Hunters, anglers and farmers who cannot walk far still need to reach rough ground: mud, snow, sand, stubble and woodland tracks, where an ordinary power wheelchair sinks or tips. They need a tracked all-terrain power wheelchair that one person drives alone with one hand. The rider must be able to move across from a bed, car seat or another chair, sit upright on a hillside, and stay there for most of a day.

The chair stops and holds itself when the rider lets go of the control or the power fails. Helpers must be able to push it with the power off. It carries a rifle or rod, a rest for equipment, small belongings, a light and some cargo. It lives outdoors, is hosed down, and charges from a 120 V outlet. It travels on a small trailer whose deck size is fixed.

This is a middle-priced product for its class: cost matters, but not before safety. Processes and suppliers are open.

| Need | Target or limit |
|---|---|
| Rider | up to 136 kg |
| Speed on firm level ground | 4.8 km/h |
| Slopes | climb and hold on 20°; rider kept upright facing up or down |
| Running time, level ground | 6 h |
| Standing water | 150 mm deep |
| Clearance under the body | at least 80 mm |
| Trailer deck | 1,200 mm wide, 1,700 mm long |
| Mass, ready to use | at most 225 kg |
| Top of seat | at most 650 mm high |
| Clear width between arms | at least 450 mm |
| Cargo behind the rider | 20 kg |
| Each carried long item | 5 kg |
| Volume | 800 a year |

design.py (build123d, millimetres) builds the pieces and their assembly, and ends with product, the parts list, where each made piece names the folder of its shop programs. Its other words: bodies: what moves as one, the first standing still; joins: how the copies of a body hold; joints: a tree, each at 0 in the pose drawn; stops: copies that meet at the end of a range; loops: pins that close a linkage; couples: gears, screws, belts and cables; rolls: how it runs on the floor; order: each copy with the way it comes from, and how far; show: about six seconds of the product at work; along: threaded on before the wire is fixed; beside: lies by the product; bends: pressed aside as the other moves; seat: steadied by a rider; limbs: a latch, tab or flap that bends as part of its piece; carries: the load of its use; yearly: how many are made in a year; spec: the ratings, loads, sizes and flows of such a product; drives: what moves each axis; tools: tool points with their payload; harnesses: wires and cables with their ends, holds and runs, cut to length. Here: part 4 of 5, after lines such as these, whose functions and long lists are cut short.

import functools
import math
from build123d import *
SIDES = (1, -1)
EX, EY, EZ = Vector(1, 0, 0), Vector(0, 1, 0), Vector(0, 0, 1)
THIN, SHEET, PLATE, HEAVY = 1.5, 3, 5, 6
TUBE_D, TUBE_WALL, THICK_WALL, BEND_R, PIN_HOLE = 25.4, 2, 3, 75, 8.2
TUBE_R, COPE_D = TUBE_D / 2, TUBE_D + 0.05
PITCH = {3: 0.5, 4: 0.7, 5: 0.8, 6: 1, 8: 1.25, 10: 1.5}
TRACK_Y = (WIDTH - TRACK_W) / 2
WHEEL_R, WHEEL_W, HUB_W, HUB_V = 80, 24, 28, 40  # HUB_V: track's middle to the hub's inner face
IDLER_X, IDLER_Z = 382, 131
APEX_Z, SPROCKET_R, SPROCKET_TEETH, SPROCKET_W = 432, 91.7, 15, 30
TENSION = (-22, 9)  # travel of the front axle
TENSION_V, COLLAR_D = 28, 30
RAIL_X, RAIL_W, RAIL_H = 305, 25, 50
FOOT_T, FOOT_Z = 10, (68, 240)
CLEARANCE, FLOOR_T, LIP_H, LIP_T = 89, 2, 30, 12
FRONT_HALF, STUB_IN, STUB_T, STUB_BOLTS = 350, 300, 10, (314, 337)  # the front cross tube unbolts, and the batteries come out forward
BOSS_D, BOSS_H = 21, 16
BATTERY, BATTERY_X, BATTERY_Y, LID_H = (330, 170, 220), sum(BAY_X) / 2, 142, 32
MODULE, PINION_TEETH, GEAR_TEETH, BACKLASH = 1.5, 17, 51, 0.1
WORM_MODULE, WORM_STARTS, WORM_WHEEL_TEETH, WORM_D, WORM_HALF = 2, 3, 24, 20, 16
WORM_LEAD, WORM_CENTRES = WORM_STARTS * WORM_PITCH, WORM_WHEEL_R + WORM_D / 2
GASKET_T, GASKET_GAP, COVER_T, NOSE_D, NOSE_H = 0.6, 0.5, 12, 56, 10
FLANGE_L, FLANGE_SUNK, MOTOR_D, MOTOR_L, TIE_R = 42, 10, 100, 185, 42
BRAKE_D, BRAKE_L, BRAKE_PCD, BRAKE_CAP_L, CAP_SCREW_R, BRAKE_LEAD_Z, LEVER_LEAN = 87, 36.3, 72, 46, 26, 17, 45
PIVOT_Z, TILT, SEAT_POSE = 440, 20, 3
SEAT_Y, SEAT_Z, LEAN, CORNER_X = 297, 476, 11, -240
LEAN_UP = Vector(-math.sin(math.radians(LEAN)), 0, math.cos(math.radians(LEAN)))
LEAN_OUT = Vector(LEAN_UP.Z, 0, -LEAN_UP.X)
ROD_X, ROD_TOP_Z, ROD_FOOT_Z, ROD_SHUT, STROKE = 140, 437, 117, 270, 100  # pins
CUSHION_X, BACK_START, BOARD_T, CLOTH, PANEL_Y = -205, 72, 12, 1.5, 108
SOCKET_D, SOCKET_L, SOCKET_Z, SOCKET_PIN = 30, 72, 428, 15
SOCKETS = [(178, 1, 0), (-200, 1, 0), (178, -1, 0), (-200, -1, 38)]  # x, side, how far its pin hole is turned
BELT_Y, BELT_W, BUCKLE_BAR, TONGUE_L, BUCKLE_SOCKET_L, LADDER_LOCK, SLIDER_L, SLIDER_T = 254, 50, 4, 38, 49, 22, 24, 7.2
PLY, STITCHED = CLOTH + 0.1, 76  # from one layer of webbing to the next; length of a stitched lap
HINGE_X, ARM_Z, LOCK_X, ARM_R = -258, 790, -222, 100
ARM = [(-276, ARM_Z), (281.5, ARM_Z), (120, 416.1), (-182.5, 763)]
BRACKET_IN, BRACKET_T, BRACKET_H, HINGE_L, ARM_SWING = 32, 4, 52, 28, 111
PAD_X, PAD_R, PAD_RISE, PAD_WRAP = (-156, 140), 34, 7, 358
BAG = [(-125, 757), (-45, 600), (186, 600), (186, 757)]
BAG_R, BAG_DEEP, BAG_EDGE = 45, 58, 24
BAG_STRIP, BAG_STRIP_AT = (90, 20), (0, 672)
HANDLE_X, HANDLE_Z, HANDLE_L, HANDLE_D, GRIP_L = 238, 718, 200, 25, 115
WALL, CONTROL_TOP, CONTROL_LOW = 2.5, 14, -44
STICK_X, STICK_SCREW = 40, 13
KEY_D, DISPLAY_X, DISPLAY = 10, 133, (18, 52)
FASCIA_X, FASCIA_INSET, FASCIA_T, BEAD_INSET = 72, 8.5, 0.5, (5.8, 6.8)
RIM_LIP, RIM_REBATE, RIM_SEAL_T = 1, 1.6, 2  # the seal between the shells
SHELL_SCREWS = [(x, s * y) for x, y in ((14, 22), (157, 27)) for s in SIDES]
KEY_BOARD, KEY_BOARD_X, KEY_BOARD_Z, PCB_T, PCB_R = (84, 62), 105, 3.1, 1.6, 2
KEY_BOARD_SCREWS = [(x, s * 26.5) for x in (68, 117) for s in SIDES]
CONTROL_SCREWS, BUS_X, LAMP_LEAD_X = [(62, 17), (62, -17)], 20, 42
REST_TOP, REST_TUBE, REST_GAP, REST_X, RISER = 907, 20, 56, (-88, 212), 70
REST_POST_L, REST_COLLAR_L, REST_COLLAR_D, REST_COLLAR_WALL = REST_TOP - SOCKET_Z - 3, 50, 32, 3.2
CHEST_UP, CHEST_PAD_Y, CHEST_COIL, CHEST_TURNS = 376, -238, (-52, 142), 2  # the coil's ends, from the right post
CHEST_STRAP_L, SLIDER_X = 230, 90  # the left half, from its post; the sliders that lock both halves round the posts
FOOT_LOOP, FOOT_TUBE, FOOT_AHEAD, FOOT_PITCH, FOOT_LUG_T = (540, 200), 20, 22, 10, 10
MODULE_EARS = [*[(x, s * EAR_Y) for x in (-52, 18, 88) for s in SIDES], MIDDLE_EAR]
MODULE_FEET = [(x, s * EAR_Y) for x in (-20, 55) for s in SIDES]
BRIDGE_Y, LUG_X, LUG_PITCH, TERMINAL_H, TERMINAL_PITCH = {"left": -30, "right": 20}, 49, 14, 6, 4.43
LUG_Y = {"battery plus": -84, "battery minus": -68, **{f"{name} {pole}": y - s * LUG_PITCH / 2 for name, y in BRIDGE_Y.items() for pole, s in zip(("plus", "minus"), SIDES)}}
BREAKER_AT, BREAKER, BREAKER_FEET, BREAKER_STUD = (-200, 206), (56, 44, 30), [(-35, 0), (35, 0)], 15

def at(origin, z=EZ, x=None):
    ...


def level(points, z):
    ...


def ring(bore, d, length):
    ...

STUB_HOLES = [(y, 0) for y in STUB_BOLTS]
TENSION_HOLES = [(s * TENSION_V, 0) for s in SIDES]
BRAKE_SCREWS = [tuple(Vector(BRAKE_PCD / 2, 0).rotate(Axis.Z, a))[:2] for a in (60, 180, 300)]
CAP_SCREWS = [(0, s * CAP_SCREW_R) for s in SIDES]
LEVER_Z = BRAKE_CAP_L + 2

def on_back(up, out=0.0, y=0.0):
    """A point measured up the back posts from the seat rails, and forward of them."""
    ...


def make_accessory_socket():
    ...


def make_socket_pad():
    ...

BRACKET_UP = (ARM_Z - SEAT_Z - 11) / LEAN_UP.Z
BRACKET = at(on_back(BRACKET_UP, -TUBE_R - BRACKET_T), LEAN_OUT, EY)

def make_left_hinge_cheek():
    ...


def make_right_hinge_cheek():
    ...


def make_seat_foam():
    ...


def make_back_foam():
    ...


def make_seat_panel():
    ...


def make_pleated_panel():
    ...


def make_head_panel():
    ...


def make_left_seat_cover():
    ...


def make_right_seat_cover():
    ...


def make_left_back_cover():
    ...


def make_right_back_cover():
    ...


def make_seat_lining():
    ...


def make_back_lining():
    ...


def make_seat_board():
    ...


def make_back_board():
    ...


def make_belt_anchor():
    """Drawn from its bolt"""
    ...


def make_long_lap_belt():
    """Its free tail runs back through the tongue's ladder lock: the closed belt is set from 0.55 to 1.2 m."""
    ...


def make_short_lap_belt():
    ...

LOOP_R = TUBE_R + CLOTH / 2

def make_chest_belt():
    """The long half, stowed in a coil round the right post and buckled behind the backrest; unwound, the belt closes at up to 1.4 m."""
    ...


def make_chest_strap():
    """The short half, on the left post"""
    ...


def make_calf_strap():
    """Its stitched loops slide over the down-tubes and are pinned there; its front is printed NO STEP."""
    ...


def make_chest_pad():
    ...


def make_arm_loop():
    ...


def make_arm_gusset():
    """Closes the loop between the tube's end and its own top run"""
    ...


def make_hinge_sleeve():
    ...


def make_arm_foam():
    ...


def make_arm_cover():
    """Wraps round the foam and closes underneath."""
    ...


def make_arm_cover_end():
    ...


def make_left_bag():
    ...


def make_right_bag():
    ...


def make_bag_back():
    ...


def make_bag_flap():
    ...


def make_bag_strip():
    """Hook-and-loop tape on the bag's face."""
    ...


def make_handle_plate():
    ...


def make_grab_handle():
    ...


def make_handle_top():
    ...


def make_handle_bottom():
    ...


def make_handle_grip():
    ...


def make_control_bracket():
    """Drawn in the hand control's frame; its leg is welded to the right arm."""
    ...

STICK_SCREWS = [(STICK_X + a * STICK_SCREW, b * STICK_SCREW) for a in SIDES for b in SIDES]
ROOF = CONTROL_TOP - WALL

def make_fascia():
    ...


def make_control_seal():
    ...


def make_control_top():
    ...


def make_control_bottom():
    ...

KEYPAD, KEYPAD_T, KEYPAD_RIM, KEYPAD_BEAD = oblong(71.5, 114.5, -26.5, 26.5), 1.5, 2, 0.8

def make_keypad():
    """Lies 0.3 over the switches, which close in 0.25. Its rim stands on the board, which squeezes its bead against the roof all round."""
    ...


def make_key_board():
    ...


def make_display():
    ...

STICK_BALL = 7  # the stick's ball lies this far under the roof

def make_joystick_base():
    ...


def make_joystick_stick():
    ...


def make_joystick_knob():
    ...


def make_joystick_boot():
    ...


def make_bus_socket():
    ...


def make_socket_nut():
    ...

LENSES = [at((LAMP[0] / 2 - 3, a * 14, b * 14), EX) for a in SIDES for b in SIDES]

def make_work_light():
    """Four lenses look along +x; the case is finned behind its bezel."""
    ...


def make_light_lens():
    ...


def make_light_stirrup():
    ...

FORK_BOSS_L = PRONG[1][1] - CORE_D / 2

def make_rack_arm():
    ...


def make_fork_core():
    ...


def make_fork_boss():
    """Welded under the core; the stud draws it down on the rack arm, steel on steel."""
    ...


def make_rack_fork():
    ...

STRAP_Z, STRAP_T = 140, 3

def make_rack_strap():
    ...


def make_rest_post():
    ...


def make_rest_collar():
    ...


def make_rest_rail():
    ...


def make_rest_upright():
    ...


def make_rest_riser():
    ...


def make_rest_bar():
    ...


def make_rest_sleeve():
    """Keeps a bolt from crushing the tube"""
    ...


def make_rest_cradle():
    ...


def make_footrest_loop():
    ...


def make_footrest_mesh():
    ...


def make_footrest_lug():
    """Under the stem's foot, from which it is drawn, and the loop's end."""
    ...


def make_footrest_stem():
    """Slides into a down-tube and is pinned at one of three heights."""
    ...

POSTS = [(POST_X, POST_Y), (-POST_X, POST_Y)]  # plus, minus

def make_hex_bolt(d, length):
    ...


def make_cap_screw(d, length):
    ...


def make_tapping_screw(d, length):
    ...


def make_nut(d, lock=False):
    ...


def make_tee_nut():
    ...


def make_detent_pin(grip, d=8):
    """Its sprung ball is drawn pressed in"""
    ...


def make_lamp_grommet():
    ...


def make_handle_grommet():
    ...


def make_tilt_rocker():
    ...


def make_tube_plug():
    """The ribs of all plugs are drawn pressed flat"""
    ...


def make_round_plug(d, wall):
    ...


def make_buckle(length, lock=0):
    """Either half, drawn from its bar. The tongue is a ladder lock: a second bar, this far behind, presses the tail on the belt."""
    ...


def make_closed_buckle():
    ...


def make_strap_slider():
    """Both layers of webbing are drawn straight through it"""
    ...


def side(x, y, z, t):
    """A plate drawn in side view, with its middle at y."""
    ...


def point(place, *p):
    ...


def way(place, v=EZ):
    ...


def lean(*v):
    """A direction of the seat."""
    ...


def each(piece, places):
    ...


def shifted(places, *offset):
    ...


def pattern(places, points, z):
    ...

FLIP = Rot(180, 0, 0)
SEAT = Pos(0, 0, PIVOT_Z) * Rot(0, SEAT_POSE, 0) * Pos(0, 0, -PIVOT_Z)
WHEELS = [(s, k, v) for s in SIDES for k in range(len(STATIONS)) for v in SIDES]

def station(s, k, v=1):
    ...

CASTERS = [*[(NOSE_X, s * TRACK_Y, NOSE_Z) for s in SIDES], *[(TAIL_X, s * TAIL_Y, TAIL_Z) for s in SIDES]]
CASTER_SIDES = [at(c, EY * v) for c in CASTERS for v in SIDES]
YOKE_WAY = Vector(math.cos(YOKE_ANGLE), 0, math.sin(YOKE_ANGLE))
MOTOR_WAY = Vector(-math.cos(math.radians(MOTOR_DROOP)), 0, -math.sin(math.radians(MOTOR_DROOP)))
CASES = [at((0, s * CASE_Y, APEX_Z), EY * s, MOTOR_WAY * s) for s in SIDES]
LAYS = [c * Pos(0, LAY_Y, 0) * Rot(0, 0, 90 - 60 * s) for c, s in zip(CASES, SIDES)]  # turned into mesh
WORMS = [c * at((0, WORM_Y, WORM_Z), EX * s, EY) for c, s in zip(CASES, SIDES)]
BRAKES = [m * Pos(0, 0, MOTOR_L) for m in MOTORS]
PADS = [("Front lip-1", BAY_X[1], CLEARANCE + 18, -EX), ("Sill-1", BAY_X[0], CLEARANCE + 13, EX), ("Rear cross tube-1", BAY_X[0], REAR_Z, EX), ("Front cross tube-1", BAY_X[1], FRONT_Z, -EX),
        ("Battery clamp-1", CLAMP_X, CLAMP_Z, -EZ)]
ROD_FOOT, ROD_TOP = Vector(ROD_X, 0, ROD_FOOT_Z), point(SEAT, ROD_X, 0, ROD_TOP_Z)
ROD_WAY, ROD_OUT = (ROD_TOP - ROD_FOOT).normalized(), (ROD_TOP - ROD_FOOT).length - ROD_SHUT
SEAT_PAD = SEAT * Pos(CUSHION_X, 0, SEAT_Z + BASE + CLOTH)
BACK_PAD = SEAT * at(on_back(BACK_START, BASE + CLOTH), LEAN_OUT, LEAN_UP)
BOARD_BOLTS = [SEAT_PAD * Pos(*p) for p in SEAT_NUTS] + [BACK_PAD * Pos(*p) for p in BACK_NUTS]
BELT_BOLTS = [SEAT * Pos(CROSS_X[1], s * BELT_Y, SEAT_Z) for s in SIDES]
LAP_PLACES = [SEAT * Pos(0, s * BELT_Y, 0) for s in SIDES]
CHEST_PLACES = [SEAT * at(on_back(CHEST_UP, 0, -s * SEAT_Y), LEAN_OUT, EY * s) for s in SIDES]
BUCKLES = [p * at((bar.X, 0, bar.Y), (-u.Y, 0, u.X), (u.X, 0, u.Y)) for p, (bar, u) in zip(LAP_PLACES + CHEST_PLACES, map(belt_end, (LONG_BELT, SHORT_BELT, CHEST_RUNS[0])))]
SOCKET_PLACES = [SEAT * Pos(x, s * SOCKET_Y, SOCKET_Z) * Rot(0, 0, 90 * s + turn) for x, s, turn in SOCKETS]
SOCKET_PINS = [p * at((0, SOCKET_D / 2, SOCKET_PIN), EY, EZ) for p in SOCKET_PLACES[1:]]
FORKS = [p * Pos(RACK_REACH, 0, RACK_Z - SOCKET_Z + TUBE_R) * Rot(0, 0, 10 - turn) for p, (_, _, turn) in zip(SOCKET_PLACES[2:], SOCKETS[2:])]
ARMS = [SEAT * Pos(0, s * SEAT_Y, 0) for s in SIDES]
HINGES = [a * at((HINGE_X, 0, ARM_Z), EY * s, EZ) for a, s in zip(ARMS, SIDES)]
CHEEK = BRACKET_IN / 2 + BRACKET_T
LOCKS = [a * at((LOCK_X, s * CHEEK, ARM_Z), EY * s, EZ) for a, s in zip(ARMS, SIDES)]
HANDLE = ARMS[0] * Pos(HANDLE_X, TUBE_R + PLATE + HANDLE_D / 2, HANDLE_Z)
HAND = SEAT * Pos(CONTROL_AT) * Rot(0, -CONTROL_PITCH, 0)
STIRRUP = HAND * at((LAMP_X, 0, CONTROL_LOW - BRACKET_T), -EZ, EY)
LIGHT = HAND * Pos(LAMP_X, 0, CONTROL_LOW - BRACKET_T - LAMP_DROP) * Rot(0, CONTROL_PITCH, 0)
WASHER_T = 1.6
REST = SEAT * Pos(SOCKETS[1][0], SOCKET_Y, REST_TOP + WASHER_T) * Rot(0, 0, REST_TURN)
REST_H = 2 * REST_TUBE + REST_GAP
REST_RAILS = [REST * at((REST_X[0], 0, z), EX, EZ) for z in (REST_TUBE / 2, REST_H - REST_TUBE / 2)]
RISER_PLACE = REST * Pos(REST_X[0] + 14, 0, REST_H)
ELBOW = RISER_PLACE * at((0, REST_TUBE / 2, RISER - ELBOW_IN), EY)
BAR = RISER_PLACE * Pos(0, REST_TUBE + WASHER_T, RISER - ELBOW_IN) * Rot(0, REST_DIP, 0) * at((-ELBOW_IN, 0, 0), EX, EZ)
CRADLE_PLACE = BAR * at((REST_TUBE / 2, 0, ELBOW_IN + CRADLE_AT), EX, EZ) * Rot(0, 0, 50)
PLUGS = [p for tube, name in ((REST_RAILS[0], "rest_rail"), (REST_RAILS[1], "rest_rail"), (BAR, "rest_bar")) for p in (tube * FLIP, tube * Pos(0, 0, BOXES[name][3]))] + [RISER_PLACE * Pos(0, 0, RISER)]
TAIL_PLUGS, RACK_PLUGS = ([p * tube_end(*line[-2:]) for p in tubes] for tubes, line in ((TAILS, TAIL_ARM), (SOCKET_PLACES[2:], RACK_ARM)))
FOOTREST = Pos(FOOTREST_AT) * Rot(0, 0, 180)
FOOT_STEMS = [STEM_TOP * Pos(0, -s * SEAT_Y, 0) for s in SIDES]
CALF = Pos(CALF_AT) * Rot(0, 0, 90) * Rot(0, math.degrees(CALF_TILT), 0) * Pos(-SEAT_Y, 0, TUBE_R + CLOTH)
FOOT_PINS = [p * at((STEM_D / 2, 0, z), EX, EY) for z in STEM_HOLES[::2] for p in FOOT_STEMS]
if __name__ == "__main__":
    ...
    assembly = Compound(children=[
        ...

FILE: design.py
        *each(make_socket_pad(), [SEAT * side(x, s * (SEAT_Y + TUBE_R + HEAVY / 2), SEAT_Z, HEAVY) for x, s, _ in SOCKETS]),  # Socket pad
        *each(make_left_hinge_cheek(), [a * BRACKET for a in ARMS]),  # Left hinge cheek
        *each(make_right_hinge_cheek(), [a * BRACKET for a in ARMS]),  # Right hinge cheek
        *each(make_accessory_socket(), SOCKET_PLACES + [a * at(on_back(BRACKET_UP + BRACKET_H / 2 - SOCKET_L, -TUBE_R - BRACKET_T - SOCKET_D / 2), LEAN_UP) for a in ARMS]),  # Accessory socket
        *each(make_seat_board(), [SEAT_PAD]),  # Seat board
        *each(make_seat_foam(), [SEAT_PAD]),  # Seat foam
        *each(make_seat_panel(), [SEAT_PAD]),  # Seat panel
        *each(make_left_seat_cover(), [SEAT_PAD]),  # Left seat cover
        *each(make_right_seat_cover(), [SEAT_PAD]),  # Right seat cover
        *each(make_seat_lining(), [SEAT_PAD * Pos(0, 0, -CLOTH)]),  # Seat lining
        *each(make_back_board(), [BACK_PAD]),  # Back board
        *each(make_back_foam(), [BACK_PAD]),  # Back foam
        *each(make_pleated_panel(), [BACK_PAD]),  # Pleated panel
        *each(make_head_panel(), [BACK_PAD]),  # Head panel
        *each(make_left_back_cover(), [BACK_PAD]),  # Left back cover
        *each(make_right_back_cover(), [BACK_PAD]),  # Right back cover
        *each(make_back_lining(), [BACK_PAD * Pos(0, 0, -CLOTH)]),  # Back lining
        *each(make_tee_nut(), shifted(BOARD_BOLTS, 0, 0, BOARD_T)),  # Tee nut
        *each(make_hex_bolt(6, 20), [p * FLIP * Pos(0, 0, PLATE + CLOTH) for p in BOARD_BOLTS]),  # Cushion bolt

        *each(make_long_lap_belt(), LAP_PLACES[:1]),  # Long lap belt
        *each(make_short_lap_belt(), LAP_PLACES[1:]),  # Short lap belt
        *each(make_buckle(TONGUE_L, LADDER_LOCK), BUCKLES[:1]),  # Buckle tongue
        *each(make_buckle(BUCKLE_SOCKET_L), BUCKLES[1:2]),  # Buckle socket
        *each(make_closed_buckle(), BUCKLES[2:]),  # Chest buckle
        *each(make_belt_anchor(), shifted(BELT_BOLTS, 0, 0, TUBE_R + WASHER_T)),  # Belt anchor
        *each(make_hex_bolt(6, 40), shifted(BELT_BOLTS, 0, 0, TUBE_R + WASHER_T + SHEET)),  # Belt bolt
        *each(ring(6.4, 18, WASHER_T), shifted(BELT_BOLTS, 0, 0, TUBE_R)),  # Belt washer
        *each(make_nut(6, True), [p * FLIP * Pos(0, 0, TUBE_R) for p in BELT_BOLTS]),  # Belt nut
        *each(make_chest_belt(), CHEST_PLACES[:1]),  # Chest belt
        *each(make_chest_strap(), CHEST_PLACES[1:]),  # Chest strap
        *each(make_strap_slider(), shifted([*CHEST_PLACES, CALF * Pos(-SEAT_Y, 0, 0)], SLIDER_X, 0, PLY / 2 - LOOP_R)),  # Strap slider
        *each(make_chest_pad(), [SEAT * at(on_back(CHEST_UP, TUBE_R + CLOTH + CHEST_TURNS * PLY + 15, CHEST_PAD_Y), LEAN_OUT, EY)]),  # Chest pad

        *each(make_arm_loop(), ARMS),  # Arm loop
        *each(make_arm_gusset(), [a * side(ARM[3][0], 0, ARM[3][1], HEAVY) for a in ARMS]),  # Arm gusset
        *each(make_hinge_sleeve(), shifted(HINGES, 0, 0, -HINGE_L / 2)),  # Hinge sleeve
        *each(ring(10.5, 20, 2), [h * Pos(0, 0, z) for h in HINGES for z in (BRACKET_IN / 2 - 2, -BRACKET_IN / 2)]),  # Hinge washer
        *each(make_hex_bolt(10, 55), shifted(HINGES, 0, 0, CHEEK)),  # Hinge bolt
        *each(make_nut(10, True), [h * FLIP * Pos(0, 0, CHEEK) for h in HINGES]),  # Hinge nut
        *each(make_detent_pin(40), LOCKS),  # Arm lock pin
        *each(make_arm_foam(), shifted(ARMS, sum(PAD_X) / 2, 0, ARM_Z + PAD_RISE)),  # Arm foam
        *each(make_arm_cover(), [a * at((PAD_X[0], 0, ARM_Z + PAD_RISE), EX, -EZ) for a in ARMS]),  # Arm cover
        *each(make_arm_cover_end(), [a * at((x, 0, ARM_Z + PAD_RISE), EX, EY) for a in ARMS for x in (PAD_X[0] - CLOTH, PAD_X[1])]),  # Arm cover end
        *each(make_bag_back(), [a * side(0, s * (TUBE_R + CLOTH / 2), BAG[0][1], CLOTH) for a, s in zip(ARMS, SIDES)]),  # Bag back
        *each(make_left_bag(), [ARMS[0] * at((0, TUBE_R + CLOTH, BAG[0][1]), EY, -EX)]),  # Left bag
        *each(make_right_bag(), [ARMS[1] * at((0, -TUBE_R - CLOTH, BAG[0][1]), -EY, EX)]),  # Right bag
        *each(make_bag_flap(), [a * at(((BAG[0][0] + BAG[3][0]) / 2, 0, ARM_Z), EZ, EY * s) for a, s in zip(ARMS, SIDES)]),  # Bag flap
        *each(make_bag_strip(), [a * side(BAG_STRIP_AT[0], s * (TUBE_R + BAG_DEEP + 1.5 * CLOTH), BAG_STRIP_AT[1], CLOTH) for a, s in zip(ARMS, SIDES)]),  # Bag strip
        *each(make_handle_plate(), [ARMS[0] * side(HANDLE_X, TUBE_R + PLATE / 2, HANDLE_Z, PLATE)]),  # Handle plate
        *each(make_grab_handle(), [HANDLE * Pos(0, 0, THIN)]),  # Grab handle
        *each(make_handle_top(), [HANDLE * Pos(0, 0, HANDLE_L - THIN)]),  # Handle top
        *each(make_handle_bottom(), [HANDLE]),  # Handle bottom
        *each(make_handle_grommet(), [HANDLE]),  # Handle grommet
        *each(make_handle_grip(), [HANDLE * Pos(0, 0, HANDLE_L - GRIP_L)]),  # Handle grip
        *each(make_tilt_rocker(), [HANDLE * Pos(0, 0, HANDLE_L)]),  # Tilt rocker

        *each(make_control_bracket(), [HAND]),  # Control bracket
        *each(make_control_top(), [HAND]),  # Control top
        *each(make_control_bottom(), [HAND]),  # Control bottom
        *each(make_control_seal(), [HAND * Pos(0, 0, -(RIM_REBATE + RIM_SEAL_T) / 2)]),  # Control seal
        *each(make_fascia(), [HAND * Pos(0, 0, CONTROL_TOP - FASCIA_T)]),  # Fascia
        *each(make_keypad(), [HAND * Pos(0, 0, ROOF - KEYPAD_T)]),  # Keypad
        *each(make_key_board(), [HAND * Pos(KEY_BOARD_X, 0, KEY_BOARD_Z)]),  # Key board
        *each(make_display(), [HAND * Pos(DISPLAY_X, 0, KEY_BOARD_Z + PCB_T)]),  # Display
        *each(make_joystick_base(), [HAND * Pos(STICK_X, 0, ROOF)]),  # Joystick base
        *each(make_joystick_knob(), [HAND * Pos(STICK_X, 0, ROOF - STICK_BALL)]),  # Joystick knob
        *each(make_joystick_stick(), [HAND * Pos(STICK_X, 0, ROOF - STICK_BALL)]),  # Joystick stick
        *each(make_joystick_boot(), [HAND * Pos(STICK_X, 0, CONTROL_TOP)]),  # Joystick boot
        *each(make_cap_screw(3, 8), pattern([HAND], STICK_SCREWS, CONTROL_TOP)),  # Joystick screw
        *each(make_tapping_screw(2.9, 8), [p * FLIP for p in pattern([HAND], KEY_BOARD_SCREWS, KEY_BOARD_Z)]),  # Key board screw
        *each(make_tapping_screw(2.9, 9.5), [p * FLIP for p in pattern([HAND], SHELL_SCREWS, -WALL)]),  # Shell screw
        *each(make_tapping_screw(4.2, 13), [p * FLIP for p in pattern([HAND], CONTROL_SCREWS, CONTROL_LOW - BRACKET_T)]),  # Control screw
        *each(make_bus_socket(), [HAND * Pos(BUS_X, 0, CONTROL_LOW)]),  # Bus socket
        *each(make_socket_nut(), [HAND * Pos(BUS_X, 0, CONTROL_LOW + WALL)]),  # Bus socket nut
        *each(make_lamp_grommet(), [HAND * Pos(LAMP_LEAD_X, 0, CONTROL_LOW)]),  # Lamp grommet
        *each(make_work_light(), [LIGHT]),  # Work light
        *each(make_light_lens(), [LIGHT * p for p in LENSES]),  # Light lens
        *each(make_light_stirrup(), [STIRRUP]),  # Light stirrup
        *each(make_hex_bolt(8, 16), [STIRRUP * FLIP * Pos(0, 0, BRACKET_T)]),  # Light bolt
        *each(make_nut(8, True), [STIRRUP * Pos(0, 0, 2.5)]),  # Light nut

        *each(make_rack_arm(), SOCKET_PLACES[2:]),  # Rack arm
        *each(make_round_plug(TUBE_D, TUBE_WALL), RACK_PLUGS),  # Rack plug
        *each(make_rack_fork(), FORKS),  # Rack fork
        *each(make_fork_core(), FORKS),  # Fork core
        *each(make_fork_boss(), FORKS),  # Fork boss
        *each(make_hex_bolt(8, 45), [f * FLIP * Pos(0, 0, TUBE_D) for f in FORKS]),  # Fork stud
        *each(make_rack_strap(), shifted(FORKS, 0, 0, STRAP_Z)),  # Rack strap
        *each(make_detent_pin(30), SOCKET_PINS),  # Socket pin
        *each(make_rest_post(), SOCKET_PLACES[1:2]),  # Rest post
        *each(make_rest_collar(), [SOCKET_PLACES[1] * Pos(0, 0, REST_POST_L - REST_COLLAR_L)]),  # Rest collar
        *each(make_rest_rail(), REST_RAILS),  # Rest rail
        *each(make_rest_upright(), [REST * Pos(x, 0, REST_TUBE) for x in (REST_X[0] + 14, 0, REST_X[1] - 14)]),  # Rest upright
        *each(make_rest_riser(), [RISER_PLACE]),  # Rest riser
        *each(make_rest_bar(), [BAR]),  # Rest bar
        *each(make_rest_cradle(), [CRADLE_PLACE]),  # Rest cradle
        *each(make_tube_plug(), PLUGS),  # Tube plug
        *each(ring(8.4, 16, WASHER_T), [REST * FLIP, REST * Pos(0, 0, REST_H)]),  # Friction washer
        *each(ring(8.4, 15, WASHER_T), [ELBOW, ELBOW * Pos(0, 0, REST_TUBE + WASHER_T)]),  # Elbow washer
        *each(make_rest_sleeve(), [REST, REST * Pos(0, 0, REST_H - REST_TUBE), ELBOW * FLIP, ELBOW * Pos(0, 0, WASHER_T), CRADLE_PLACE * FLIP]),  # Rest sleeve
        *each(make_hex_bolt(8, 110), [REST * Pos(0, 0, REST_H + WASHER_T)]),  # Swivel bolt
        *each(make_hex_bolt(8, 55), [ELBOW * Pos(0, 0, REST_TUBE + 2 * WASHER_T)]),  # Elbow bolt
        *each(make_hex_bolt(8, 35), [CRADLE_PLACE * Pos(0, 0, BRACKET_T)]),  # Cradle bolt
        *each(make_nut(8, True), [p * FLIP * Pos(0, 0, REST_TUBE) for p in (ELBOW, CRADLE_PLACE)]),  # Rest nut
        *each(make_footrest_lug(), [FOOTREST * Pos(0, SEAT_Y, 0), FOOTREST * Pos(0, -SEAT_Y, FOOT_LUG_T) * FLIP]),  # Footrest lug
        *each(make_footrest_loop(), [FOOTREST * at((FOOT_AHEAD - FOOT_LOOP[1] / 2, 0, FOOT_LUG_T + FOOT_TUBE / 2), EX, EY)]),  # Footrest loop
        *each(make_footrest_mesh(), [FOOTREST * at((FOOT_AHEAD, 0, FOOT_LUG_T + FOOT_TUBE), EZ, EY)]),  # Footrest mesh
        *each(make_footrest_stem(), FOOT_STEMS),  # Footrest stem
        *each(make_calf_strap(), [CALF]),  # Calf strap
        *each(make_detent_pin(30, 6), FOOT_PINS),  # Footrest pin
    ])


# ---------------------------------------------------------------- the product

def n(piece, *numbers):
    """Names of copies."""
    return [f"{piece}-{k}" for k in numbers or (1,)]


def upto(piece, count):
    return n(piece, *range(1, count + 1))


def share(piece, i, count):
    """The i-th lot of count copies."""
    return n(piece, *range((i - 1) * count + 1, i * count + 1))


def of(i, *pieces):
    return [f"{piece}-{i}" for piece in pieces]


def bearing(name, i):
    return of(i, f"{name} bearing inner", f"{name} bearing outer")


def made(material, finish, *pieces, **more):
    return {p: {"folder": p.lower().replace(" ", "_"), "material": material, "finish": finish, **more} for p in pieces}


def unit(name, material, finish, grams, *threads):
    return {"bought": name, "material": material, "finish": finish, "grams": grams, **({"threads": [t for lot in threads for t in lot]} if threads else {})}


def nuts(d, places, depth, pitch=None):
    return [{"male": False, "d": d, "pitch": pitch or PITCH[d], "from": [x, y, z], "to": [x, y, z - depth]} for x, y, z in places]


def bolt(name, d, start, end, grams):
    return unit(name, "steel, class 8.8", "zinc steel", grams, [{"male": True, "d": d, "pitch": PITCH[d], "from": [0, 0, -start], "to": [0, 0, -end]}])


def flange_bolt(d, length, grams):
    return bolt(f"hex flange bolt M{d} x {length}, class 8.8, zinc plated, DIN 6921, thread lock", d, 2 * PITCH[d], length, grams)


def standard(name, *pieces):
    return {p: {"bought": name} for p in pieces}


def locked(name, *pieces):
    return standard(name + " with locking patch", *pieces)


S235, S355, FREE, ALUMINIUM = "mild steel S235", "structural steel S355", "free-cutting steel 11SMnPb30", "aluminium 6061-T6"
FRAME, BLACK, DARK, CAMO, CANVAS = "#6b634e paint", "#2b2d31 paint", "#34373c plastic", "#8d7b6c fabric", "#34363a fabric"
MOTOR = "brushed permanent-magnet DC motor 24 V 650 W, 3200 rpm, 1.95 N m, 32 A, 100 x 185, with suppression capacitors"
COUPLING = "fail-safe jaw coupling 25 x 34, 9 N m, steel hubs broached 11 with flats of 8, polyurethane spider"
BRAKE = "spring-applied brake 4 N m, 24 V 6.7 W, bore 11, 87 x 36.3, with hand release cam and its microswitch in series with the coil"
ACTUATOR = "seat tilt linear actuator 24 V 4 A, 6000 N, 5 mm/s, stroke 100, self-locking, IP67, with limit switches and forked ends"
SEALED_BEARING = "sealed ball bearing 6003 2RS, 17 x 35 x 10"
CELLS = "AGM deep-cycle battery 12 V 100 Ah, 330 x 170 x 220"
JOYSTICK = "two-axis Hall joystick 3.3 V, two channels an axis, sprung to centre"
LAMP_NAME = "LED work light 24 V 16 W, four lenses, with stirrup and M8 socket"
BUCKLE = "side-release buckle 50 mm with ladder lock, acetal, black"

PIECES = {
    **made(S235, FRAME, "Battery floor", "Sill", "Battery divider", "Weld boss", "Seat tower", "Front cross tube", "Cross stub", "Shelf", "Strut", "Track rail", "Frame foot", "Frame leg",
           "Front post", "Rear post", "Tensioner plate", "Idler plate", "Axle sleeve", "Apex plate", "Link guard", "Pivot boss", "Seat bearer", "Actuator lug",
           "Socket pad", "Left hinge cheek", "Right hinge cheek", "Accessory socket", "Arm gusset", "Hinge sleeve"),
    **made(S355, FRAME, "Rear cross tube", "Outrigger", "Front lip", "Actuator foot", "Tail arm", "Tail fork half", "Seat cross tube", "Tilt beam", "Seat side", "Back hoop", "Cushion strap", "Arm loop"),
    **made(S355, BLACK, "Left yoke half", "Right yoke half", "Control bracket", "Rest post", "Rest sleeve", "Footrest loop", "Footrest lug", "Footrest stem"),
    **made(S235, BLACK, "Cross plate", "Rear tray", "Tray tube", "Nose fork", "Battery clamp", "Handle plate", "Grab handle", "Handle top", "Handle bottom", "Rack arm", "Rest rail",
           "Rest upright", "Rest riser", "Rest bar", "Rest cradle", "Rest collar", "Footrest mesh"),
    **made(S235, "zinc steel", "Belt anchor", "Fork core", "Fork boss"),
    **made(S235, "#b3261e paint", "Brake lever"),
    **made(FREE, "zinc steel", "Bearing spacer", "Yoke spacer", "Hub spacer", "Idler spacer", "Tension collar", "Lay spacer", "Gear spacer", "Pivot sleeve"),
    **made("steel C45", "zinc steel", "Road axle", "Yoke axle", "Fork axle", "Sprocket hub"),
    **made("alloy steel 42CrMo4", "blackened steel", "Output shaft"),
    **made("case-hardening steel 16MnCr5", "steel", "Worm", "Lay shaft", "Output gear"),
    **made("aluminium A356", "aluminium", "Gearbox housing"),
    **made(ALUMINIUM, "aluminium", "Gearbox cover", "Motor flange", "Worm cap", "Module base"),
    **made(ALUMINIUM, "black anodised aluminium", "Stabiliser hub", "Drive sleeve"),
    **made("rubber NBR", "black rubber", "Gearbox gasket"),
    **made("rubber EPDM", "black rubber", "Battery pad", "Rack fork", "Rack strap", "Joystick boot", "Joystick knob", "Control seal"),
    **made("silicone", "#7d828a rubber", "Keypad", "Thermal pad"),  # the pad is a ceramic-filled grade
    **made("PA6-GF30", DARK, "Track wheel", "Drive wheel", "Stabiliser wheel"),
    **made("HDPE", "black plastic", "Sprocket"),  # UHMW-PE
    **made("ASA", DARK, "Control top", "Control bottom", "Brake cap"),
    **made("PC-ABS V0", "black plastic", "Module cover"),
    **made("PC", "clear", "Fascia"),
    **made("foam", "black foam", "Module gasket", "Cable seal"),  # closed-cell EPDM
    **made("foam", "#303236 foam", "Seat foam", "Back foam", "Arm foam", "Handle grip", "Chest pad"),
    **made("plywood", "black paint", "Seat board", "Back board"),
    **made("fabric", CAMO, "Seat panel", "Pleated panel", "Arm cover", "Arm cover end", "Bag back", "Left bag", "Right bag"),
    **made("fabric", CANVAS, "Head panel", "Left seat cover", "Right seat cover", "Left back cover", "Right back cover", "Seat lining", "Back lining",
           "Long lap belt", "Short lap belt", "Chest belt", "Chest strap", "Calf strap", "Bag strip"),
    **made("fabric", "#565a66 fabric", "Bag flap"),
    **made("FR4", "green", "Power board", "Key board"),
    "Wheel bearing inner": unit(SEALED_BEARING, "steel", "steel", 14), "Wheel bearing outer": unit(SEALED_BEARING, "steel", "steel", 25),
    **standard("BEARING 6003", "Tail bearing inner", "Tail bearing outer"),
    **standard("BEARING 6005", "Output bearing inner", "Output bearing outer"),
    **standard("BEARING 6002", "Lay bearing inner", "Lay bearing outer"),
    **standard("BEARING 6001", "Worm bearing inner", "Worm bearing outer"),
    **standard("ISO4017 M10x80", "Tension screw"), **standard("ISO4032 M10", "Tension lock nut"),
    **standard("ISO4017 M8x35", "Cradle bolt"), **locked("ISO4017 M8x45", "Fork stud"), **standard("ISO4017 M8x55", "Elbow bolt"), **standard("ISO4017 M8x16", "Light bolt"),
    **standard("ISO4017 M6x40", "Belt bolt"), **standard("ISO4762 M5x16", "Shelf screw"), **standard("ISO7040 M5", "Shelf nut"),
    **standard("ISO7040 M8", "Clamp nut", "Light nut", "Rest nut"), **standard("ISO7040 M10", "Hinge nut", "Pivot nut"), **standard("ISO7040 M6", "Belt nut"),
    **locked("ISO4017 M8x35", "Gearbox mounting bolt"), **locked("ISO4017 M6x12", "Terminal bolt"), **locked("ISO4017 M6x20", "Cushion bolt"),
    **locked("ISO4762 M5x16", "Gearbox screw"), **locked("ISO4762 M5x40", "Flange screw"), **locked("ISO4762 M5x10", "Lever screw"), **locked("ISO4762 M5x6", "Lug screw"),
    **locked("ISO4762 M4x45", "Brake screw"), **locked("ISO4762 M4x8", "Brake cap screw"), **locked("ISO4762 M4x10", "Module screw"), **locked("ISO4762 M3x8", "Power board screw", "Joystick screw"),
    **standard("TAPPING 2.9x8", "Key board screw"), **standard("TAPPING 2.9x9.5", "Shell screw"), **standard("TAPPING 4.2x13", "Control screw"),
    **standard("ORING 25x1.5", "Spigot ring"),
    **standard("ISO2338 5x16", "Cover dowel"), **standard("ROD M8x260", "Clamp rod"), **standard("NYLON M10", "Hinge washer"), **standard("NYLON M8", "Friction washer"),
    "Axle bolt": flange_bolt(10, 25, 30), "Shaft bolt": flange_bolt(10, 25, 30), "Sprocket bolt": flange_bolt(8, 40, 24), "Tray bolt": flange_bolt(8, 16, 16), "Cross tube bolt": flange_bolt(8, 25, 19),
    **{name: bolt("hexagon bolt with shank M10 x 55, DIN 931", 10, 29, 55, 45) for name in ("Pivot bolt", "Hinge bolt")},
    "Motor tie bolt": bolt("socket cap tie bolt M6 x 185, thread lock", 6, MOTOR_L - 24, MOTOR_L, 44),
    "Swivel bolt": bolt("hexagon bolt with shank M8 x 110, DIN 931, thread lock", 8, 88, 110, 48),
    "Elbow washer": unit("serrated lock washer DIN 6798 A 8.4", "spring steel", "zinc steel", 1),
    **{name: unit("large washer DIN 9021 M10", "steel", "zinc steel", 12) for name in ("Shaft washer", "Pivot washer")},
    "Belt washer": unit("large washer DIN 9021 M6", "steel", "zinc steel", 3),
    "Gear key": unit("parallel key DIN6885 A 8 x 7 x 20, steel C45", "steel C45", "bright steel", 8),
    "Worm wheel key": unit("parallel key DIN6885 A 5 x 5 x 20, steel C45", "steel C45", "bright steel", 4),
    "Hub key": unit("parallel key DIN6885 A 6 x 6 x 32, steel C45", "steel C45", "bright steel", 9),
    "Output seal": unit("rotary shaft seal 25 x 40 x 7, type A, nbr", "rubber", "black rubber", 12),
    "Input seal": unit("rotary shaft seal 12 x 22 x 7, type A, nbr", "rubber", "black rubber", 4),
    "Pivot bush": unit("flanged plain bush 20 x 23 x 16.5, flange 30, plastic", "filled pa6 with solid lubricant", "dark grey plastic", 3),
    "Tee nut": unit("tee nut M6 x 9, four prongs, steel", "mild steel", "zinc steel", 4, nuts(6, [(0, 0, 1.3)], 9)),
    "Clevis pin": unit("clevis pin ISO2341 B 10 x 35, 3.2 mm cross hole, zinc-plated", "steel", "zinc steel", 29),
    "Split pin": unit("split pin ISO1234 3.2 x 18", "steel", "zinc steel", 1),
    "Arm lock pin": unit("ball detent pull pin 8 x 40 with ring", "stainless steel 304", "stainless steel", 24),
    "Socket pin": unit("ball detent pull pin 8 x 30 with ring", "stainless steel 304", "stainless steel", 20),
    "Footrest pin": unit("ball detent pull pin 6 x 30 with ring", "stainless steel 304", "stainless steel", 13),
    "Wheel circlip": unit("external circlip DIN 471 42 x 1.75", "spring steel", "blackened steel", 6.5) | {"flexible": True},
    "Breather": unit("gearbox breather plug M8 with membrane and sealing ring", "brass", "brass", 7, [{"male": True, "d": 8, "pitch": PITCH[8], "from": [0, 0, 0], "to": [0, 0, -6]}]),
    "Vent patch": unit("self-adhesive vent membrane 22 on a polyester backing, IP67", "PET", "white plastic", 0.1),
    "Brake grommet": unit("slot grommet 12 x 23, wall 2.5, bore 4.2", "rubber", "black rubber", 2),
    "Inlet cap": unit("rubber sealing cap for an IEC C14 inlet", "rubber", "black rubber", 5),
    "Module terminal": unit("solder-in screw terminal M5, 10 x 10, 85 A", "brass", "tin", 4, nuts(5, [(0, 0, TERMINAL_H)], TERMINAL_H)),
    "Terminal cap": unit("push-on insulating cap for an M6 terminal", "rubber", "black rubber", 2),
    "Tie mount": unit("self-adhesive cable tie mount 25 x 25", "PA66", "black plastic", 2),
    "Handle grommet": unit("rubber grommet for an 8 mm hole, 8 x 5, 1.5 mm panel", "rubber", "black rubber", 0.5) | {"flexible": True},
    "Lamp grommet": unit("cable grommet, hole 6, wall 2.5, bore 3", "rubber", "black rubber", 0.3),
    **{f"{name} plug": unit(f"ribbed insert for round tube {size}", "polyethylene", "black plastic", 3) for name, size in (("Tail", "32 x 5"), ("Rack", "25.4 x 2"))},
    "Tube plug": unit("ribbed insert for square tube 20 x 20 x 1.5", "polyethylene", "black plastic", 2),
    "Buckle socket": unit(BUCKLE + ", socket half", "pom", "black plastic", 12), "Buckle tongue": unit(BUCKLE + ", plug half", "pom", "black plastic", 11),
    "Chest buckle": unit(BUCKLE + ", both halves", "pom", "black plastic", 23), "Strap slider": unit("three-bar slider for 50 mm webbing", "pom", "black plastic", 5),
    "Track": unit("endless rubber track 165 x 2286 with polyester and aramid cord plies, 57 inner drive lugs", "rubber", "#474b53 rubber", 6500),
    "Worm wheel": unit("throated worm wheel, module 2, 24 teeth, for a right-hand three-start worm of 20, bore 15 with keyway, CuSn12", "phosphor bronze", "bronze", 240),
    "Coupling hub": unit(COUPLING, "sintered steel", "blackened steel", 42), "Motor coupling": unit(COUPLING, "TPU", "red plastic", 3),
    "Motor stator": unit(MOTOR, "steel", "black paint", 3800, nuts(4, level(BRAKE_SCREWS, MOTOR_L), 11)),
    "Motor armature": unit(MOTOR, "steel", "copper", 2700),
    "Brake magnet": unit(BRAKE, "steel", "zinc steel", 820, nuts(4, level(CAP_SCREWS, BRAKE_L), 8)),
    "Brake disc": unit(BRAKE, "steel", "blackened steel", 80), "Brake switch": unit(BRAKE, "PA6", "black plastic", 2),
    "Brake release cam": unit(BRAKE, "steel", "zinc steel", 30, nuts(5, [(0, 0, LEVER_Z + SHEET - 0.2)], 10.8)),
    "Actuator housing": unit(ACTUATOR, "aluminium and zinc", "black paint", 1344), "Actuator rod": unit(ACTUATOR, "stainless steel", "chrome", 476),
    "Battery case": unit(CELLS, "ABS", "#c9c9c6 plastic", 29000),
    "Battery lid": unit(CELLS, "ABS", "#2e3442 plastic", 1000, nuts(6, level(POSTS, LID_H + 6), 14)),
    "Charger": unit("sealed two-bank charger 120 V to 2 x 12 V, 20 A, with fused leads and drive inhibit", "aluminium", "black paint", 2300),
    "Main breaker": unit("surface-mount circuit breaker 42 V 70 A with trip button", "PBT", "black plastic", 140, nuts(6, [(s * BREAKER_STUD, 6, BREAKER[2] + 4) for s in SIDES], 14)),
    "USB outlet": unit("twin USB panel outlet 24 V to 5 V 4.2 A", "PA6", "black plastic", 35, [{"male": True, "d": 28, "pitch": 2, "from": [0, 0, 0], "to": [0, 0, -32]}]),
    "USB outlet nut": unit("ring nut M28 x 2 of the USB outlet", "PA6", "black plastic", 3, nuts(28, [(0, 0, 6)], 6, 2)),
    "Tilt rocker": unit("round rocker switch, hole 20, momentary changeover, 6 A 250 V, sealed", "pa6", "black plastic", 6),
    "Joystick base": unit(JOYSTICK, "PA6", "black plastic", 45, nuts(3, [(x - STICK_X, y, 0) for x, y in STICK_SCREWS], 7)),
    "Joystick stick": unit(JOYSTICK, "stainless steel", "stainless steel", 15),
    "Display": unit("LCD module 128 x 32, I2C, 3.3 V, 56 x 22", "glass", "#aab8a4 plastic", 12),
    "Bus socket": unit("M12 panel socket, 5 poles", "brass", "nickel", 14, [{"male": True, "d": 12, "pitch": 1, "from": [0, 0, 0], "to": [0, 0, 7]}]),
    "Bus socket nut": unit("panel nut M12 x 1", "brass", "nickel", 1.4, nuts(12, [(0, 0, 3)], 3, 1)),
    "Work light": unit(LAMP_NAME, "aluminium", "black paint", 380), "Light lens": unit(LAMP_NAME, "PC", "chrome", 3), "Light stirrup": unit(LAMP_NAME, "steel", "black paint", 90),
}

PIECES["Frame foot"]["threads"] = nuts(10, level(TENSION_HOLES, FOOT_T), FOOT_T)
PIECES["Weld boss"]["threads"] = nuts(8, [(0, 0, BOSS_H)], BOSS_H)
PIECES["Cross stub"]["threads"] = nuts(8, level(STUB_HOLES, STUB_T), STUB_T)
PIECES["Fork boss"]["threads"] = nuts(8, [(0, 0, FORK_BOSS_L)], FORK_BOSS_L)

NAMES = ("left", "right")
STATION_NAMES = ("rear idler", "rear road wheel", "middle road wheel", "front road wheel", "front idler")
bodies, joins, joints, couples, order = {"chassis": n("Battery floor")}, [], [], [], []


def join(how, first, *others):
    joins.extend([first, other, how] for other in others)


def joint(name, kind, on, copies, where, axis, **more):
    bodies[name] = copies
    joints.append({"name": name, "type": kind, "on": on, "moves": name, "at": where, "axis": axis, **more})


def put(copies, come=None, travel=60, **more):
    return {"put": [copies] if isinstance(copies, str) else copies, **({"from": come, "travel": travel} if come is not None else {}), **more}


def fix(how, copy, come, *onto, travel=60):
    """A step that puts a copy and joins it to what is there."""
    join(how, copy, *onto)
    return put(copy, come, travel)


weld, press, sew = (functools.partial(fix, how) for how in ("weld", "press", "sew"))


def group(name, *steps):
    order.append({"group": name, "steps": list(steps)})


def bearing_in(name, i, housing, come, travel=30):
    join("press", f"{name} bearing outer-{i}", housing)
    return put(bearing(name, i), come, travel)


def bearing_on(name, i, shaft, come, travel=30):
    join("press", f"{name} bearing inner-{i}", shaft)
    return put(bearing(name, i), come, travel)


# Frames are MIG-welded in fixtures and coated before anything else goes on
for i, (s, name) in enumerate(zip(SIDES, NAMES), 1):
    rail, feet, legs, posts = f"Track rail-{i}", share("Frame foot", i, 2), share("Frame leg", i, 2), of(i, "Front post", "Rear post")
    sleeves = share("Axle sleeve", i, 4)
    group(f"{name} track frame", put(rail), *[weld(c, EY, rail) for c in sleeves[1:]], *[weld(c, EX * d, rail) for c, d in zip(feet, SIDES)], *[weld(c, EZ, rail) for c in posts],
          *[weld(c, EZ, foot, post) for c, foot, post in zip(legs, feet, posts)], *[weld(c, EX, feet[0]) for c in share("Tensioner plate", i, 2)],
          *[weld(c, -EX, feet[1]) for c in share("Idler plate", i, 2)], weld(sleeves[0], EY, *share("Idler plate", i, 2)),
          weld(f"Cross stub-{i}", EY * -s, posts[0]), weld(f"Apex plate-{i}", EY * -s, *legs), weld(f"Cross plate-{i}", EY * s, *legs))
    join("weld", rail, *share("Outrigger", i, 2))
    join("weld", f"Apex plate-{i}", f"Strut-{i}")
    join("weld", posts[1], "Rear cross tube-1")
TOWERS, SILLS = n("Seat tower", 1, 2), of(1, "Front lip", "Sill")
order += [put("Battery floor-1"), *[weld(c, EX * d, "Battery floor-1") for c, d in zip(SILLS, SIDES)], weld("Battery divider-1", EZ, "Battery floor-1", *SILLS),
          weld("Actuator foot-1", EZ, "Battery divider-1", *SILLS), *[weld(c, EZ, "Battery divider-1") for c in n("Weld boss", 1, 2)], *[weld(c, EY * s, "Battery floor-1", *SILLS) for c, s in zip(TOWERS, SIDES)],
          weld("Rear cross tube-1", -EX, *TOWERS)]
for i, (s, name) in enumerate(zip(SIDES, NAMES), 1):
    order += [*[weld(c, EY * s, TOWERS[i - 1]) for c in share("Outrigger", i, 2) + n("Strut", i)], put(f"@{name} track frame", EY * s, 100),
              weld(f"Tail arm-{i}", -EX, "Rear cross tube-1"), *[weld(c, -EZ, f"Tail arm-{i}") for c in share("Tail fork half", i, 2)],
              *[weld(c, EZ, f"Tail arm-{i}") for c in share("Weld boss", i + 1, 2)]]
    join("weld", *share("Tail fork half", i, 2))
order.append(weld("Shelf-1", EZ, *TOWERS))

# Gearmotors and sprockets
for i, (s, name) in enumerate(zip(SIDES, NAMES), 1):
    out, circlip = EY * s, f"Wheel circlip-{len(CASTER_SIDES) + i}"
    housing, cover, shaft, lay, worm = of(i, "Gearbox housing", "Gearbox cover", "Output shaft", "Lay shaft", "Worm")
    group(f"{name} lay", put(lay), put(f"Worm wheel key-{i}", way(LAYS[i - 1], EX)), put(f"Worm wheel-{i}", -out), put(f"Lay spacer-{i}", -out),
          bearing_on("Lay", 2 * i - 1, lay, -out), bearing_on("Lay", 2 * i, lay, out))
    group(f"{name} output", put(shaft), put(f"Gear key-{i}", EZ), put(f"Output gear-{i}", out, 160), put(f"Gear spacer-{i}", out, 160),
          bearing_on("Tail", i, shaft, -out), bearing_on("Output", i, shaft, out, 160))
    group(f"{name} gear set", put(f"@{name} lay"), put(f"@{name} output", way(CASES[i - 1], EY), 40))  # meshed first, then lowered in together
    group(f"{name} cover", put(cover), press(f"Output seal-{i}", -out, cover))
    group(f"{name} flange", put(f"Motor flange-{i}"), press(f"Input seal-{i}", -MOTOR_WAY, f"Motor flange-{i}"), put(f"Spigot ring-{i}", -MOTOR_WAY))
    group(f"{name} cap", put(f"Worm cap-{i}"), put(f"Spigot ring-{i + 2}", MOTOR_WAY))
    group(f"{name} gearmotor", put(housing), *[press(c, out, housing) for c in share("Cover dowel", i, 2)], put(f"@{name} gear set", out, 70),
          put(worm, MOTOR_WAY, 110, lead=WORM_LEAD, at=WORMS[i - 1].position), bearing_on("Worm", 2 * i - 1, worm, MOTOR_WAY, 40), bearing_on("Worm", 2 * i, worm, -MOTOR_WAY),
          put(f"@{name} cap", -MOTOR_WAY), put(share("Gearbox screw", 3 + i, 4), -MOTOR_WAY), put(f"@{name} flange", MOTOR_WAY), put(share("Flange screw", i, 4), MOTOR_WAY),
          put(f"Gearbox gasket-{i}", out, 140), put(f"@{name} cover", out, 140), put(share("Gearbox screw", i, 6), out), put(f"Breather-{i}", way(CASES[i - 1], EY)),
          put(n("Motor coupling", i) + share("Coupling hub", i, 2), MOTOR_WAY), put(of(i, "Motor stator", "Motor armature"), MOTOR_WAY), put(share("Motor tie bolt", i, 2), MOTOR_WAY, MOTOR_L + 20),
          *[put(c, MOTOR_WAY) for c in (of(i, "Brake magnet", "Brake disc", "Brake release cam", "Brake switch"), share("Brake screw", i, 3), *of(i, "Brake grommet", "Brake cap"),
                                         share("Brake cap screw", i, 2), *of(i, "Brake lever", "Lever screw"))])
    group(f"{name} drive wheel", put(f"Drive wheel-{i}"), press(f"Drive sleeve-{i}", out, f"Drive wheel-{i}"), fix("snap", circlip, -out, f"Drive sleeve-{i}"))
    order += [put(f"@{name} gearmotor", path=[-out * (NOSE_H + 2), way(CASES[i - 1], EY) * 250]), put(share("Gearbox mounting bolt", i, 4), out), put(f"Hub key-{i}", EZ),
              *[put(c, out, 110) for c in (*of(i, "Sprocket hub", "Sprocket"), share("Sprocket bolt", i, 4), f"@{name} drive wheel", *of(i, "Shaft washer", "Shaft bolt"))]]
    joint(f"{name} drive", "hinge", "chassis", of(i, "Output shaft", "Output gear", "Gear key", "Gear spacer", "Tail bearing inner", "Output bearing inner", "Hub key", "Sprocket hub", "Sprocket",
                                                 "Drive sleeve", "Drive wheel", "Shaft washer", "Shaft bolt") + share("Sprocket bolt", i, 4) + [circlip], (0, s * TRACK_Y, APEX_Z), EY)
    joint(f"{name} lay shaft", "hinge", "chassis", of(i, "Lay shaft", "Worm wheel", "Worm wheel key", "Lay spacer") + share("Lay bearing inner", i, 2), LAYS[i - 1].position, EY)
    joint(f"{name} rotor", "hinge", "chassis", of(i, "Worm", "Motor coupling", "Motor armature", "Brake disc") + share("Coupling hub", i, 2) + share("Worm bearing inner", i, 2), WORMS[i - 1].position, MOTOR_WAY)
    joint(f"{name} brake release", "hinge", "chassis", of(i, "Brake release cam", "Brake lever", "Lever screw"), BRAKES[i - 1].position, MOTOR_WAY * s, range=[0, 25],
          holds_by=of(i, "Brake release cam", "Brake magnet"))
    couples += [{"follows": f"{name} lay shaft", "drive": f"{name} drive", "ratio": -GEAR_TEETH / PINION_TEETH, "between": [lay, f"Output gear-{i}"]},
                {"follows": f"{name} rotor", "drive": f"{name} lay shaft", "ratio": -WORM_WHEEL_TEETH / WORM_STARTS, "between": [worm, f"Worm wheel-{i}"]}]

# Axles, tensioners, wheels and tracks
# The ranges end where a new track is taut; as it stretches, the screws push the idler on to the end of its slots
BACKED_OFF, TAUT = round(TENSION[0] / PITCH[10] * 360), 2
for i, (s, name) in enumerate(zip(SIDES, NAMES), 1):
    order += [put(share("Road axle", i, 3) + n("Yoke axle", 2 * i - 1), EY * s, 140), put(f"Idler spacer-{i}", EX), put(f"Yoke axle-{2 * i}", EY * s, 140)]
    backed_off = {}
    for k, v in zip((2 * i - 1, 2 * i), SIDES):
        screw = f"{name} {'outer' if v == s else 'inner'} tension screw"
        group(screw, put(f"Tension screw-{k}"), put(f"Tension lock nut-{k}", EX, 80))
        order += [put(f"Tension collar-{k}", EY * v, 80), put("@" + screw, -EX, 70)]
        backed_off[screw] = BACKED_OFF
        joint(screw, "screw", "chassis", n("Tension screw", k), (RAIL_X, s * TRACK_Y + v * TENSION_V, IDLER_Z), EX, pitch=PITCH[10], range=[BACKED_OFF, 0])
    joint(f"{name} tensioner", "slide", "chassis", [f"Yoke axle-{2 * i}", f"Idler spacer-{i}", *share("Tension collar", i, 2), *share("Yoke spacer", 2 * i, 2), *share("Axle bolt", 5 * i, 2),
                                                   *share("Bearing spacer", 5 * i, 2), *share("Wheel bearing inner", 5 * i, 4)],
          station(s, 4).position, EX, range=[TENSION[0], TAUT], after=backed_off, holds_by=of(2 * i, "Tension collar", "Tensioner plate"))
for j, (s, k, v) in enumerate(WHEELS, 1):
    i, copy = SIDES.index(s) + 1, f"Track wheel-{j}"
    name = f"{NAMES[i - 1]} {'outer' if v == s else 'inner'} {STATION_NAMES[k]}"
    group(name, put(copy), bearing_in("Wheel", 2 * j - 1, copy, EY * -v), put(f"Bearing spacer-{j}", EY * v, 30), bearing_in("Wheel", 2 * j, copy, EY * v))
    order.append(put("@" + name, EY * v, 52))
    joint(name, "hinge", f"{NAMES[i - 1]} tensioner" if k == 4 else "chassis", [copy, *share("Wheel bearing outer", j, 2)], point(station(s, k, v), 0, 0, HUB_V + HUB_W / 2), EY)
    couples.append({"follows": name, "drive": f"{NAMES[i - 1]} drive", "between": [copy, f"Sprocket-{i}"], "belt": f"Track-{i}"})


def axle_bolts(stations):
    return [put([f"Axle bolt-{j}" for j, (_, k, v) in enumerate(WHEELS, 1) if v == end and k in stations], EY * end, 30) for end in SIDES]


order += [*axle_bolts((0, 1, 2)),
          put(n("Track", 1, 2), in_place="wound"),  # endless: laid over the sprocket and worked over the slackened idlers
          *[put(n("Yoke spacer", *range(k, 9, 2)), EY * v, 30) for k, v in enumerate(SIDES, 1)]]

# Stabilisers and tray
for i, name in enumerate(NAMES, 1):
    halves = of(i, "Left yoke half", "Right yoke half")
    group(f"{name} yoke", put(halves[0]), weld(halves[1], -EY, halves[0]), *[weld(c, YOKE_WAY, half) for c, half in zip(share("Nose fork", i, 2), halves)])
    order.append(put(f"@{name} yoke", YOKE_WAY, 330))
    bodies[f"{name} tensioner"] += [*halves, *share("Nose fork", i, 2), *of(i, "Fork axle", "Hub spacer"), *share("Wheel bearing inner", len(WHEELS) + i, 2),
                                    *[c for piece in ("Bearing spacer", "Axle bolt") for c in share(piece, len(WHEELS) // 2 + i, 2)]]
order += axle_bolts((3, 4))
for j, name in enumerate([f"{hand} {kind} wheel" for kind in ("forward", "anti-tip") for hand in NAMES], 1):
    hub, pair, lot = f"Stabiliser hub-{j}", share("Stabiliser wheel", j, 2), len(WHEELS) + j
    group(name, put(hub), *[press(c, EY * v, hub) for c, v in zip(pair, SIDES)], *[fix("snap", c, EY * v, hub) for c, v in zip(share("Wheel circlip", j, 2), SIDES)],
          bearing_in("Wheel", 2 * lot - 1, hub, EY), put(f"Hub spacer-{j}", -EY), bearing_in("Wheel", 2 * lot, hub, -EY),
          put(f"Fork axle-{j}", EY, 80), *[put(c, EY * v) for c, v in zip(share("Bearing spacer", len(WHEELS) // 2 + j, 2), SIDES)])
    order += [put("@" + name, EX if j < 3 else -EX, 130), *[put(c, EY * v, 30) for c, v in zip(share("Axle bolt", len(WHEELS) // 2 + j, 2), SIDES)]]
    joint(name, "hinge", f"{NAMES[j - 1]} tensioner" if j < 3 else "chassis", [hub, *pair, *share("Wheel circlip", j, 2), *share("Wheel bearing outer", lot, 2)], CASTERS[j - 1], EY)
group("tray", put("Rear tray-1"), weld("Tray tube-1", -EZ, "Rear tray-1"))

# Supply, power module and actuator
group("power board", put("Power board-1"), *[fix("solder", c, EZ, "Power board-1") for c in upto("Module terminal", len(LUG_Y))])
group("power module", put("Module base-1"), *[fix("glue", c, EZ, "Module base-1") for c in of(1, "Thermal pad", "Module gasket")], fix("glue", "Cable seal-1", EZ, "Module gasket-1"),
      put("@power board", EZ), put(upto("Power board screw", 6), EZ))
group("module cover", put("Module cover-1"), *[fix("glue", c, -EZ, "Module cover-1") for c in ("Vent patch-1", "Cable seal-2")], *[fix("glue", c, EZ, "Module cover-1") for c in n("Tie mount", 1, 2)])
MODULE_SCREWS = upto("Module screw", len(MODULE_EARS + MODULE_FEET))
PAD_STEPS = [fix("glue", c, face, host) for k, (host, _, _, face) in enumerate(PADS, 1) for c in share("Battery pad", k, 2)]
group("hold-down", put("Battery clamp-1"), *PAD_STEPS[-2:])
group("front bar", put("Front cross tube-1"), weld("Link guard-1", EZ, "Front cross tube-1"), *PAD_STEPS[-4:-2])
order += [*PAD_STEPS[:-4], put(of(1, "Actuator housing", "Actuator rod"), EZ), put("Clevis pin-1", path=[-EY * 35.5, EX * 45, EZ * 60]), put("Split pin-1", path=[EX * 45, EZ * 300]),
          *[put(of(i, "Battery case", "Battery lid"), path=[EZ * (LIP_H + 2), EX * 400]) for i in (1, 2)], put("@front bar", EX), put(upto("Cross tube bolt", 4), EX, 30),
          *[put(c, EZ) for c in (n("Clamp rod", 1, 2), "@hold-down", n("Clamp nut", 1, 2), "@power module")],
          *[fix("glue", c, EZ, "Battery clamp-1") for c in n("Tie mount", 3, 4)], put(MODULE_SCREWS[len(MODULE_EARS):], -EZ, 15), *[put(c, EZ) for c in ("Charger-1", "Main breaker-1", upto("Shelf screw", 6))],
          put(upto("Shelf nut", 6), -EZ, 15), put("USB outlet-1", EX), put("USB outlet nut-1", -EX, 32), put(upto("Terminal bolt", 6), EZ), *[press(f"Terminal cap-{k}", EZ, f"Terminal bolt-{k}") for k in range(1, 7)],
          *[put(c, EZ) for c in (upto("Lug screw", len(LUG_Y)), "@module cover", MODULE_SCREWS[:len(MODULE_EARS)])], press("Inlet cap-1", -EX, "Charger-1", travel=20),
          *[press(f"Tail plug-{i}", -EX, f"Tail arm-{i}") for i in (1, 2)], put("@tray", EZ), put(upto("Tray bolt", 4), EZ)]

join("press", "Split pin-1", "Clevis pin-1")  # both split pins slip in and hold by their spread legs

# Seat frame and cushions
TOP, AHEAD, BACK_OUT = lean(EZ), lean(EX), lean(LEAN_OUT)
CROSS, RAILS, CHEEKS = n("Seat cross tube", 1, 2), n("Seat side", 1, 2), [of(i, "Left hinge cheek", "Right hinge cheek") for i in (1, 2)]
SEAT_FRAME = [put(CROSS[0]), *[weld(c, -AHEAD, CROSS[0]) for c in n("Seat bearer", 1, 2)], weld("Actuator lug-1", lean(-0.7, 0, -0.7), CROSS[0]), weld(CROSS[1], -AHEAD, *n("Seat bearer", 1, 2)),
              weld("Tilt beam-1", TOP, "Actuator lug-1", *n("Seat bearer", 1, 2)),
              *[weld(f"Pivot boss-{i}", EY, f"Seat bearer-{i}") for i in (1, 2)], *[weld(c, EY * s, *CROSS) for c, s in zip(RAILS, SIDES)], weld("Back hoop-1", lean(LEAN_UP), *RAILS),
              *[weld(c, lean(0.7, 0, 0.7), *CROSS, "Tilt beam-1", "Back hoop-1") for c in n("Cushion strap", 1, 2)],
              *[step for left, right in CHEEKS for step in (weld(left, -BACK_OUT, "Back hoop-1", travel=120), weld(right, -BACK_OUT, "Back hoop-1", left, travel=120))],
              *[step for k, (_, s, _) in enumerate(SOCKETS, 1) for step in (weld(f"Socket pad-{k}", EY * s, RAILS[s < 0]), weld(f"Accessory socket-{k}", EY * s, f"Socket pad-{k}"))],
              *[weld(c, -BACK_OUT, *pair) for c, pair in zip(n("Accessory socket", 5, 6), CHEEKS)],
              *[press(c, EY * v, f"Pivot boss-{i}", travel=15) for i in (1, 2) for c, v in zip(share("Pivot bush", i, 2), SIDES)]]
SEAT_CUSHION = [put("Seat board-1"), *[press(c, TOP, "Seat board-1") for c in share("Tee nut", 1, 4)], fix("glue", "Seat foam-1", TOP, "Seat board-1"),
                fix("glue", "Seat panel-1", TOP, "Seat foam-1", travel=100), *[sew(f"{hand} seat cover-1", TOP, "Seat panel-1", travel=100) for hand in ("Left", "Right")],
                sew("Seat lining-1", -TOP, *of(1, "Seat panel", "Left seat cover", "Right seat cover"))]
BACK_CUSHION = [put("Back board-1"), *[press(c, BACK_OUT, "Back board-1") for c in share("Tee nut", 2, 4)], fix("glue", "Back foam-1", BACK_OUT, "Back board-1"),
                fix("glue", "Pleated panel-1", BACK_OUT, "Back foam-1", travel=140), sew("Head panel-1", BACK_OUT, "Pleated panel-1", travel=140),
                *[sew(f"{hand} back cover-1", BACK_OUT, "Pleated panel-1", "Head panel-1", travel=140) for hand in ("Left", "Right")],
                sew("Back lining-1", -BACK_OUT, *of(1, "Pleated panel", "Head panel", "Left back cover", "Right back cover"))]
LAP_BELTS = {"long belt": of(1, "Buckle tongue", "Long lap belt", "Belt anchor"), "short belt": of(1, "Buckle socket", "Short lap belt") + n("Belt anchor", 2)}
for name, (buckle, belt, anchor) in LAP_BELTS.items():
    group(name, put([buckle, anchor]), put(belt, in_place="threaded"))
BELTS = [put(n("Belt washer", 1, 2), TOP), *[put("@" + name, TOP) for name in LAP_BELTS], put(n("Belt bolt", 1, 2), TOP), put(n("Belt nut", 1, 2), -TOP, 20)]
BELTS.append(put(n("Chest buckle") + n("Strap slider", 1, 2), -BACK_OUT))
for belt in of(1, "Chest belt", "Chest strap"):
    BELTS.append(put(belt, in_place="wound"))
    join("tie", belt, "Back hoop-1")
BELTS.append(fix("glue", "Chest pad-1", BACK_OUT, "Chest belt-1"))  # hook-and-loop tape
group("seat cushion", *SEAT_CUSHION)
group("back cushion", *BACK_CUSHION)
group("seat", *SEAT_FRAME, put("@seat cushion", TOP), put(share("Cushion bolt", 1, 4), -TOP, 20), put("@back cushion", BACK_OUT), put(share("Cushion bolt", 2, 4), -BACK_OUT, 20), *BELTS)
order += [put("@seat", EZ, 100), *[step for i, s in enumerate(SIDES, 1) for step in (*[put(c, EY * -s) for c in of(i, "Pivot sleeve", "Pivot washer", "Pivot bolt")], put(f"Pivot nut-{i}", EY * s, 15))],
          put("Clevis pin-2", -EY, 40), press("Split pin-2", EX, "Clevis pin-2", travel=20)]


def copies_in(*lots):
    return [c for steps in lots for step in steps for c in step["put"] if c[0] != "@"]


joint("seat tilt", "hinge", "chassis", copies_in(SEAT_FRAME, SEAT_CUSHION, BACK_CUSHION, BELTS) + sum(LAP_BELTS.values(), upto("Cushion bolt", 8)) + of(2, "Clevis pin", "Split pin"),
      (0, 0, PIVOT_Z), EY, range=[-TILT - SEAT_POSE, TILT - SEAT_POSE])
joint("actuator swing", "hinge", "chassis", n("Actuator housing"), ROD_FOOT, EY, range=[-3, 3])
joint("actuator stroke", "slide", "actuator swing", n("Actuator rod"), ROD_TOP, ROD_WAY, range=[-ROD_OUT, STROKE - ROD_OUT])

# Equipment rest and gun rack; the rest is lifted out before the left arm swings up
REST_LIFT = 950  # it is free after 72 and is carried off
REST_FRAME = [put("Rest rail-1"), *[weld(c, TOP, "Rest rail-1") for c in upto("Rest upright", 3)], weld("Rest rail-2", TOP, *upto("Rest upright", 3)), weld("Rest riser-1", TOP, "Rest rail-2"),
              weld("Rest sleeve-1", -TOP, "Rest rail-1"), weld("Rest sleeve-2", TOP, "Rest rail-2"), weld("Rest sleeve-3", way(ELBOW), "Rest riser-1"),
              *[press(f"Tube plug-{k}", way(PLUGS[k - 1]), tube) for k, tube in zip((1, 2, 3, 4, 7), n("Rest rail", 1, 1, 2, 2) + n("Rest riser"))]]
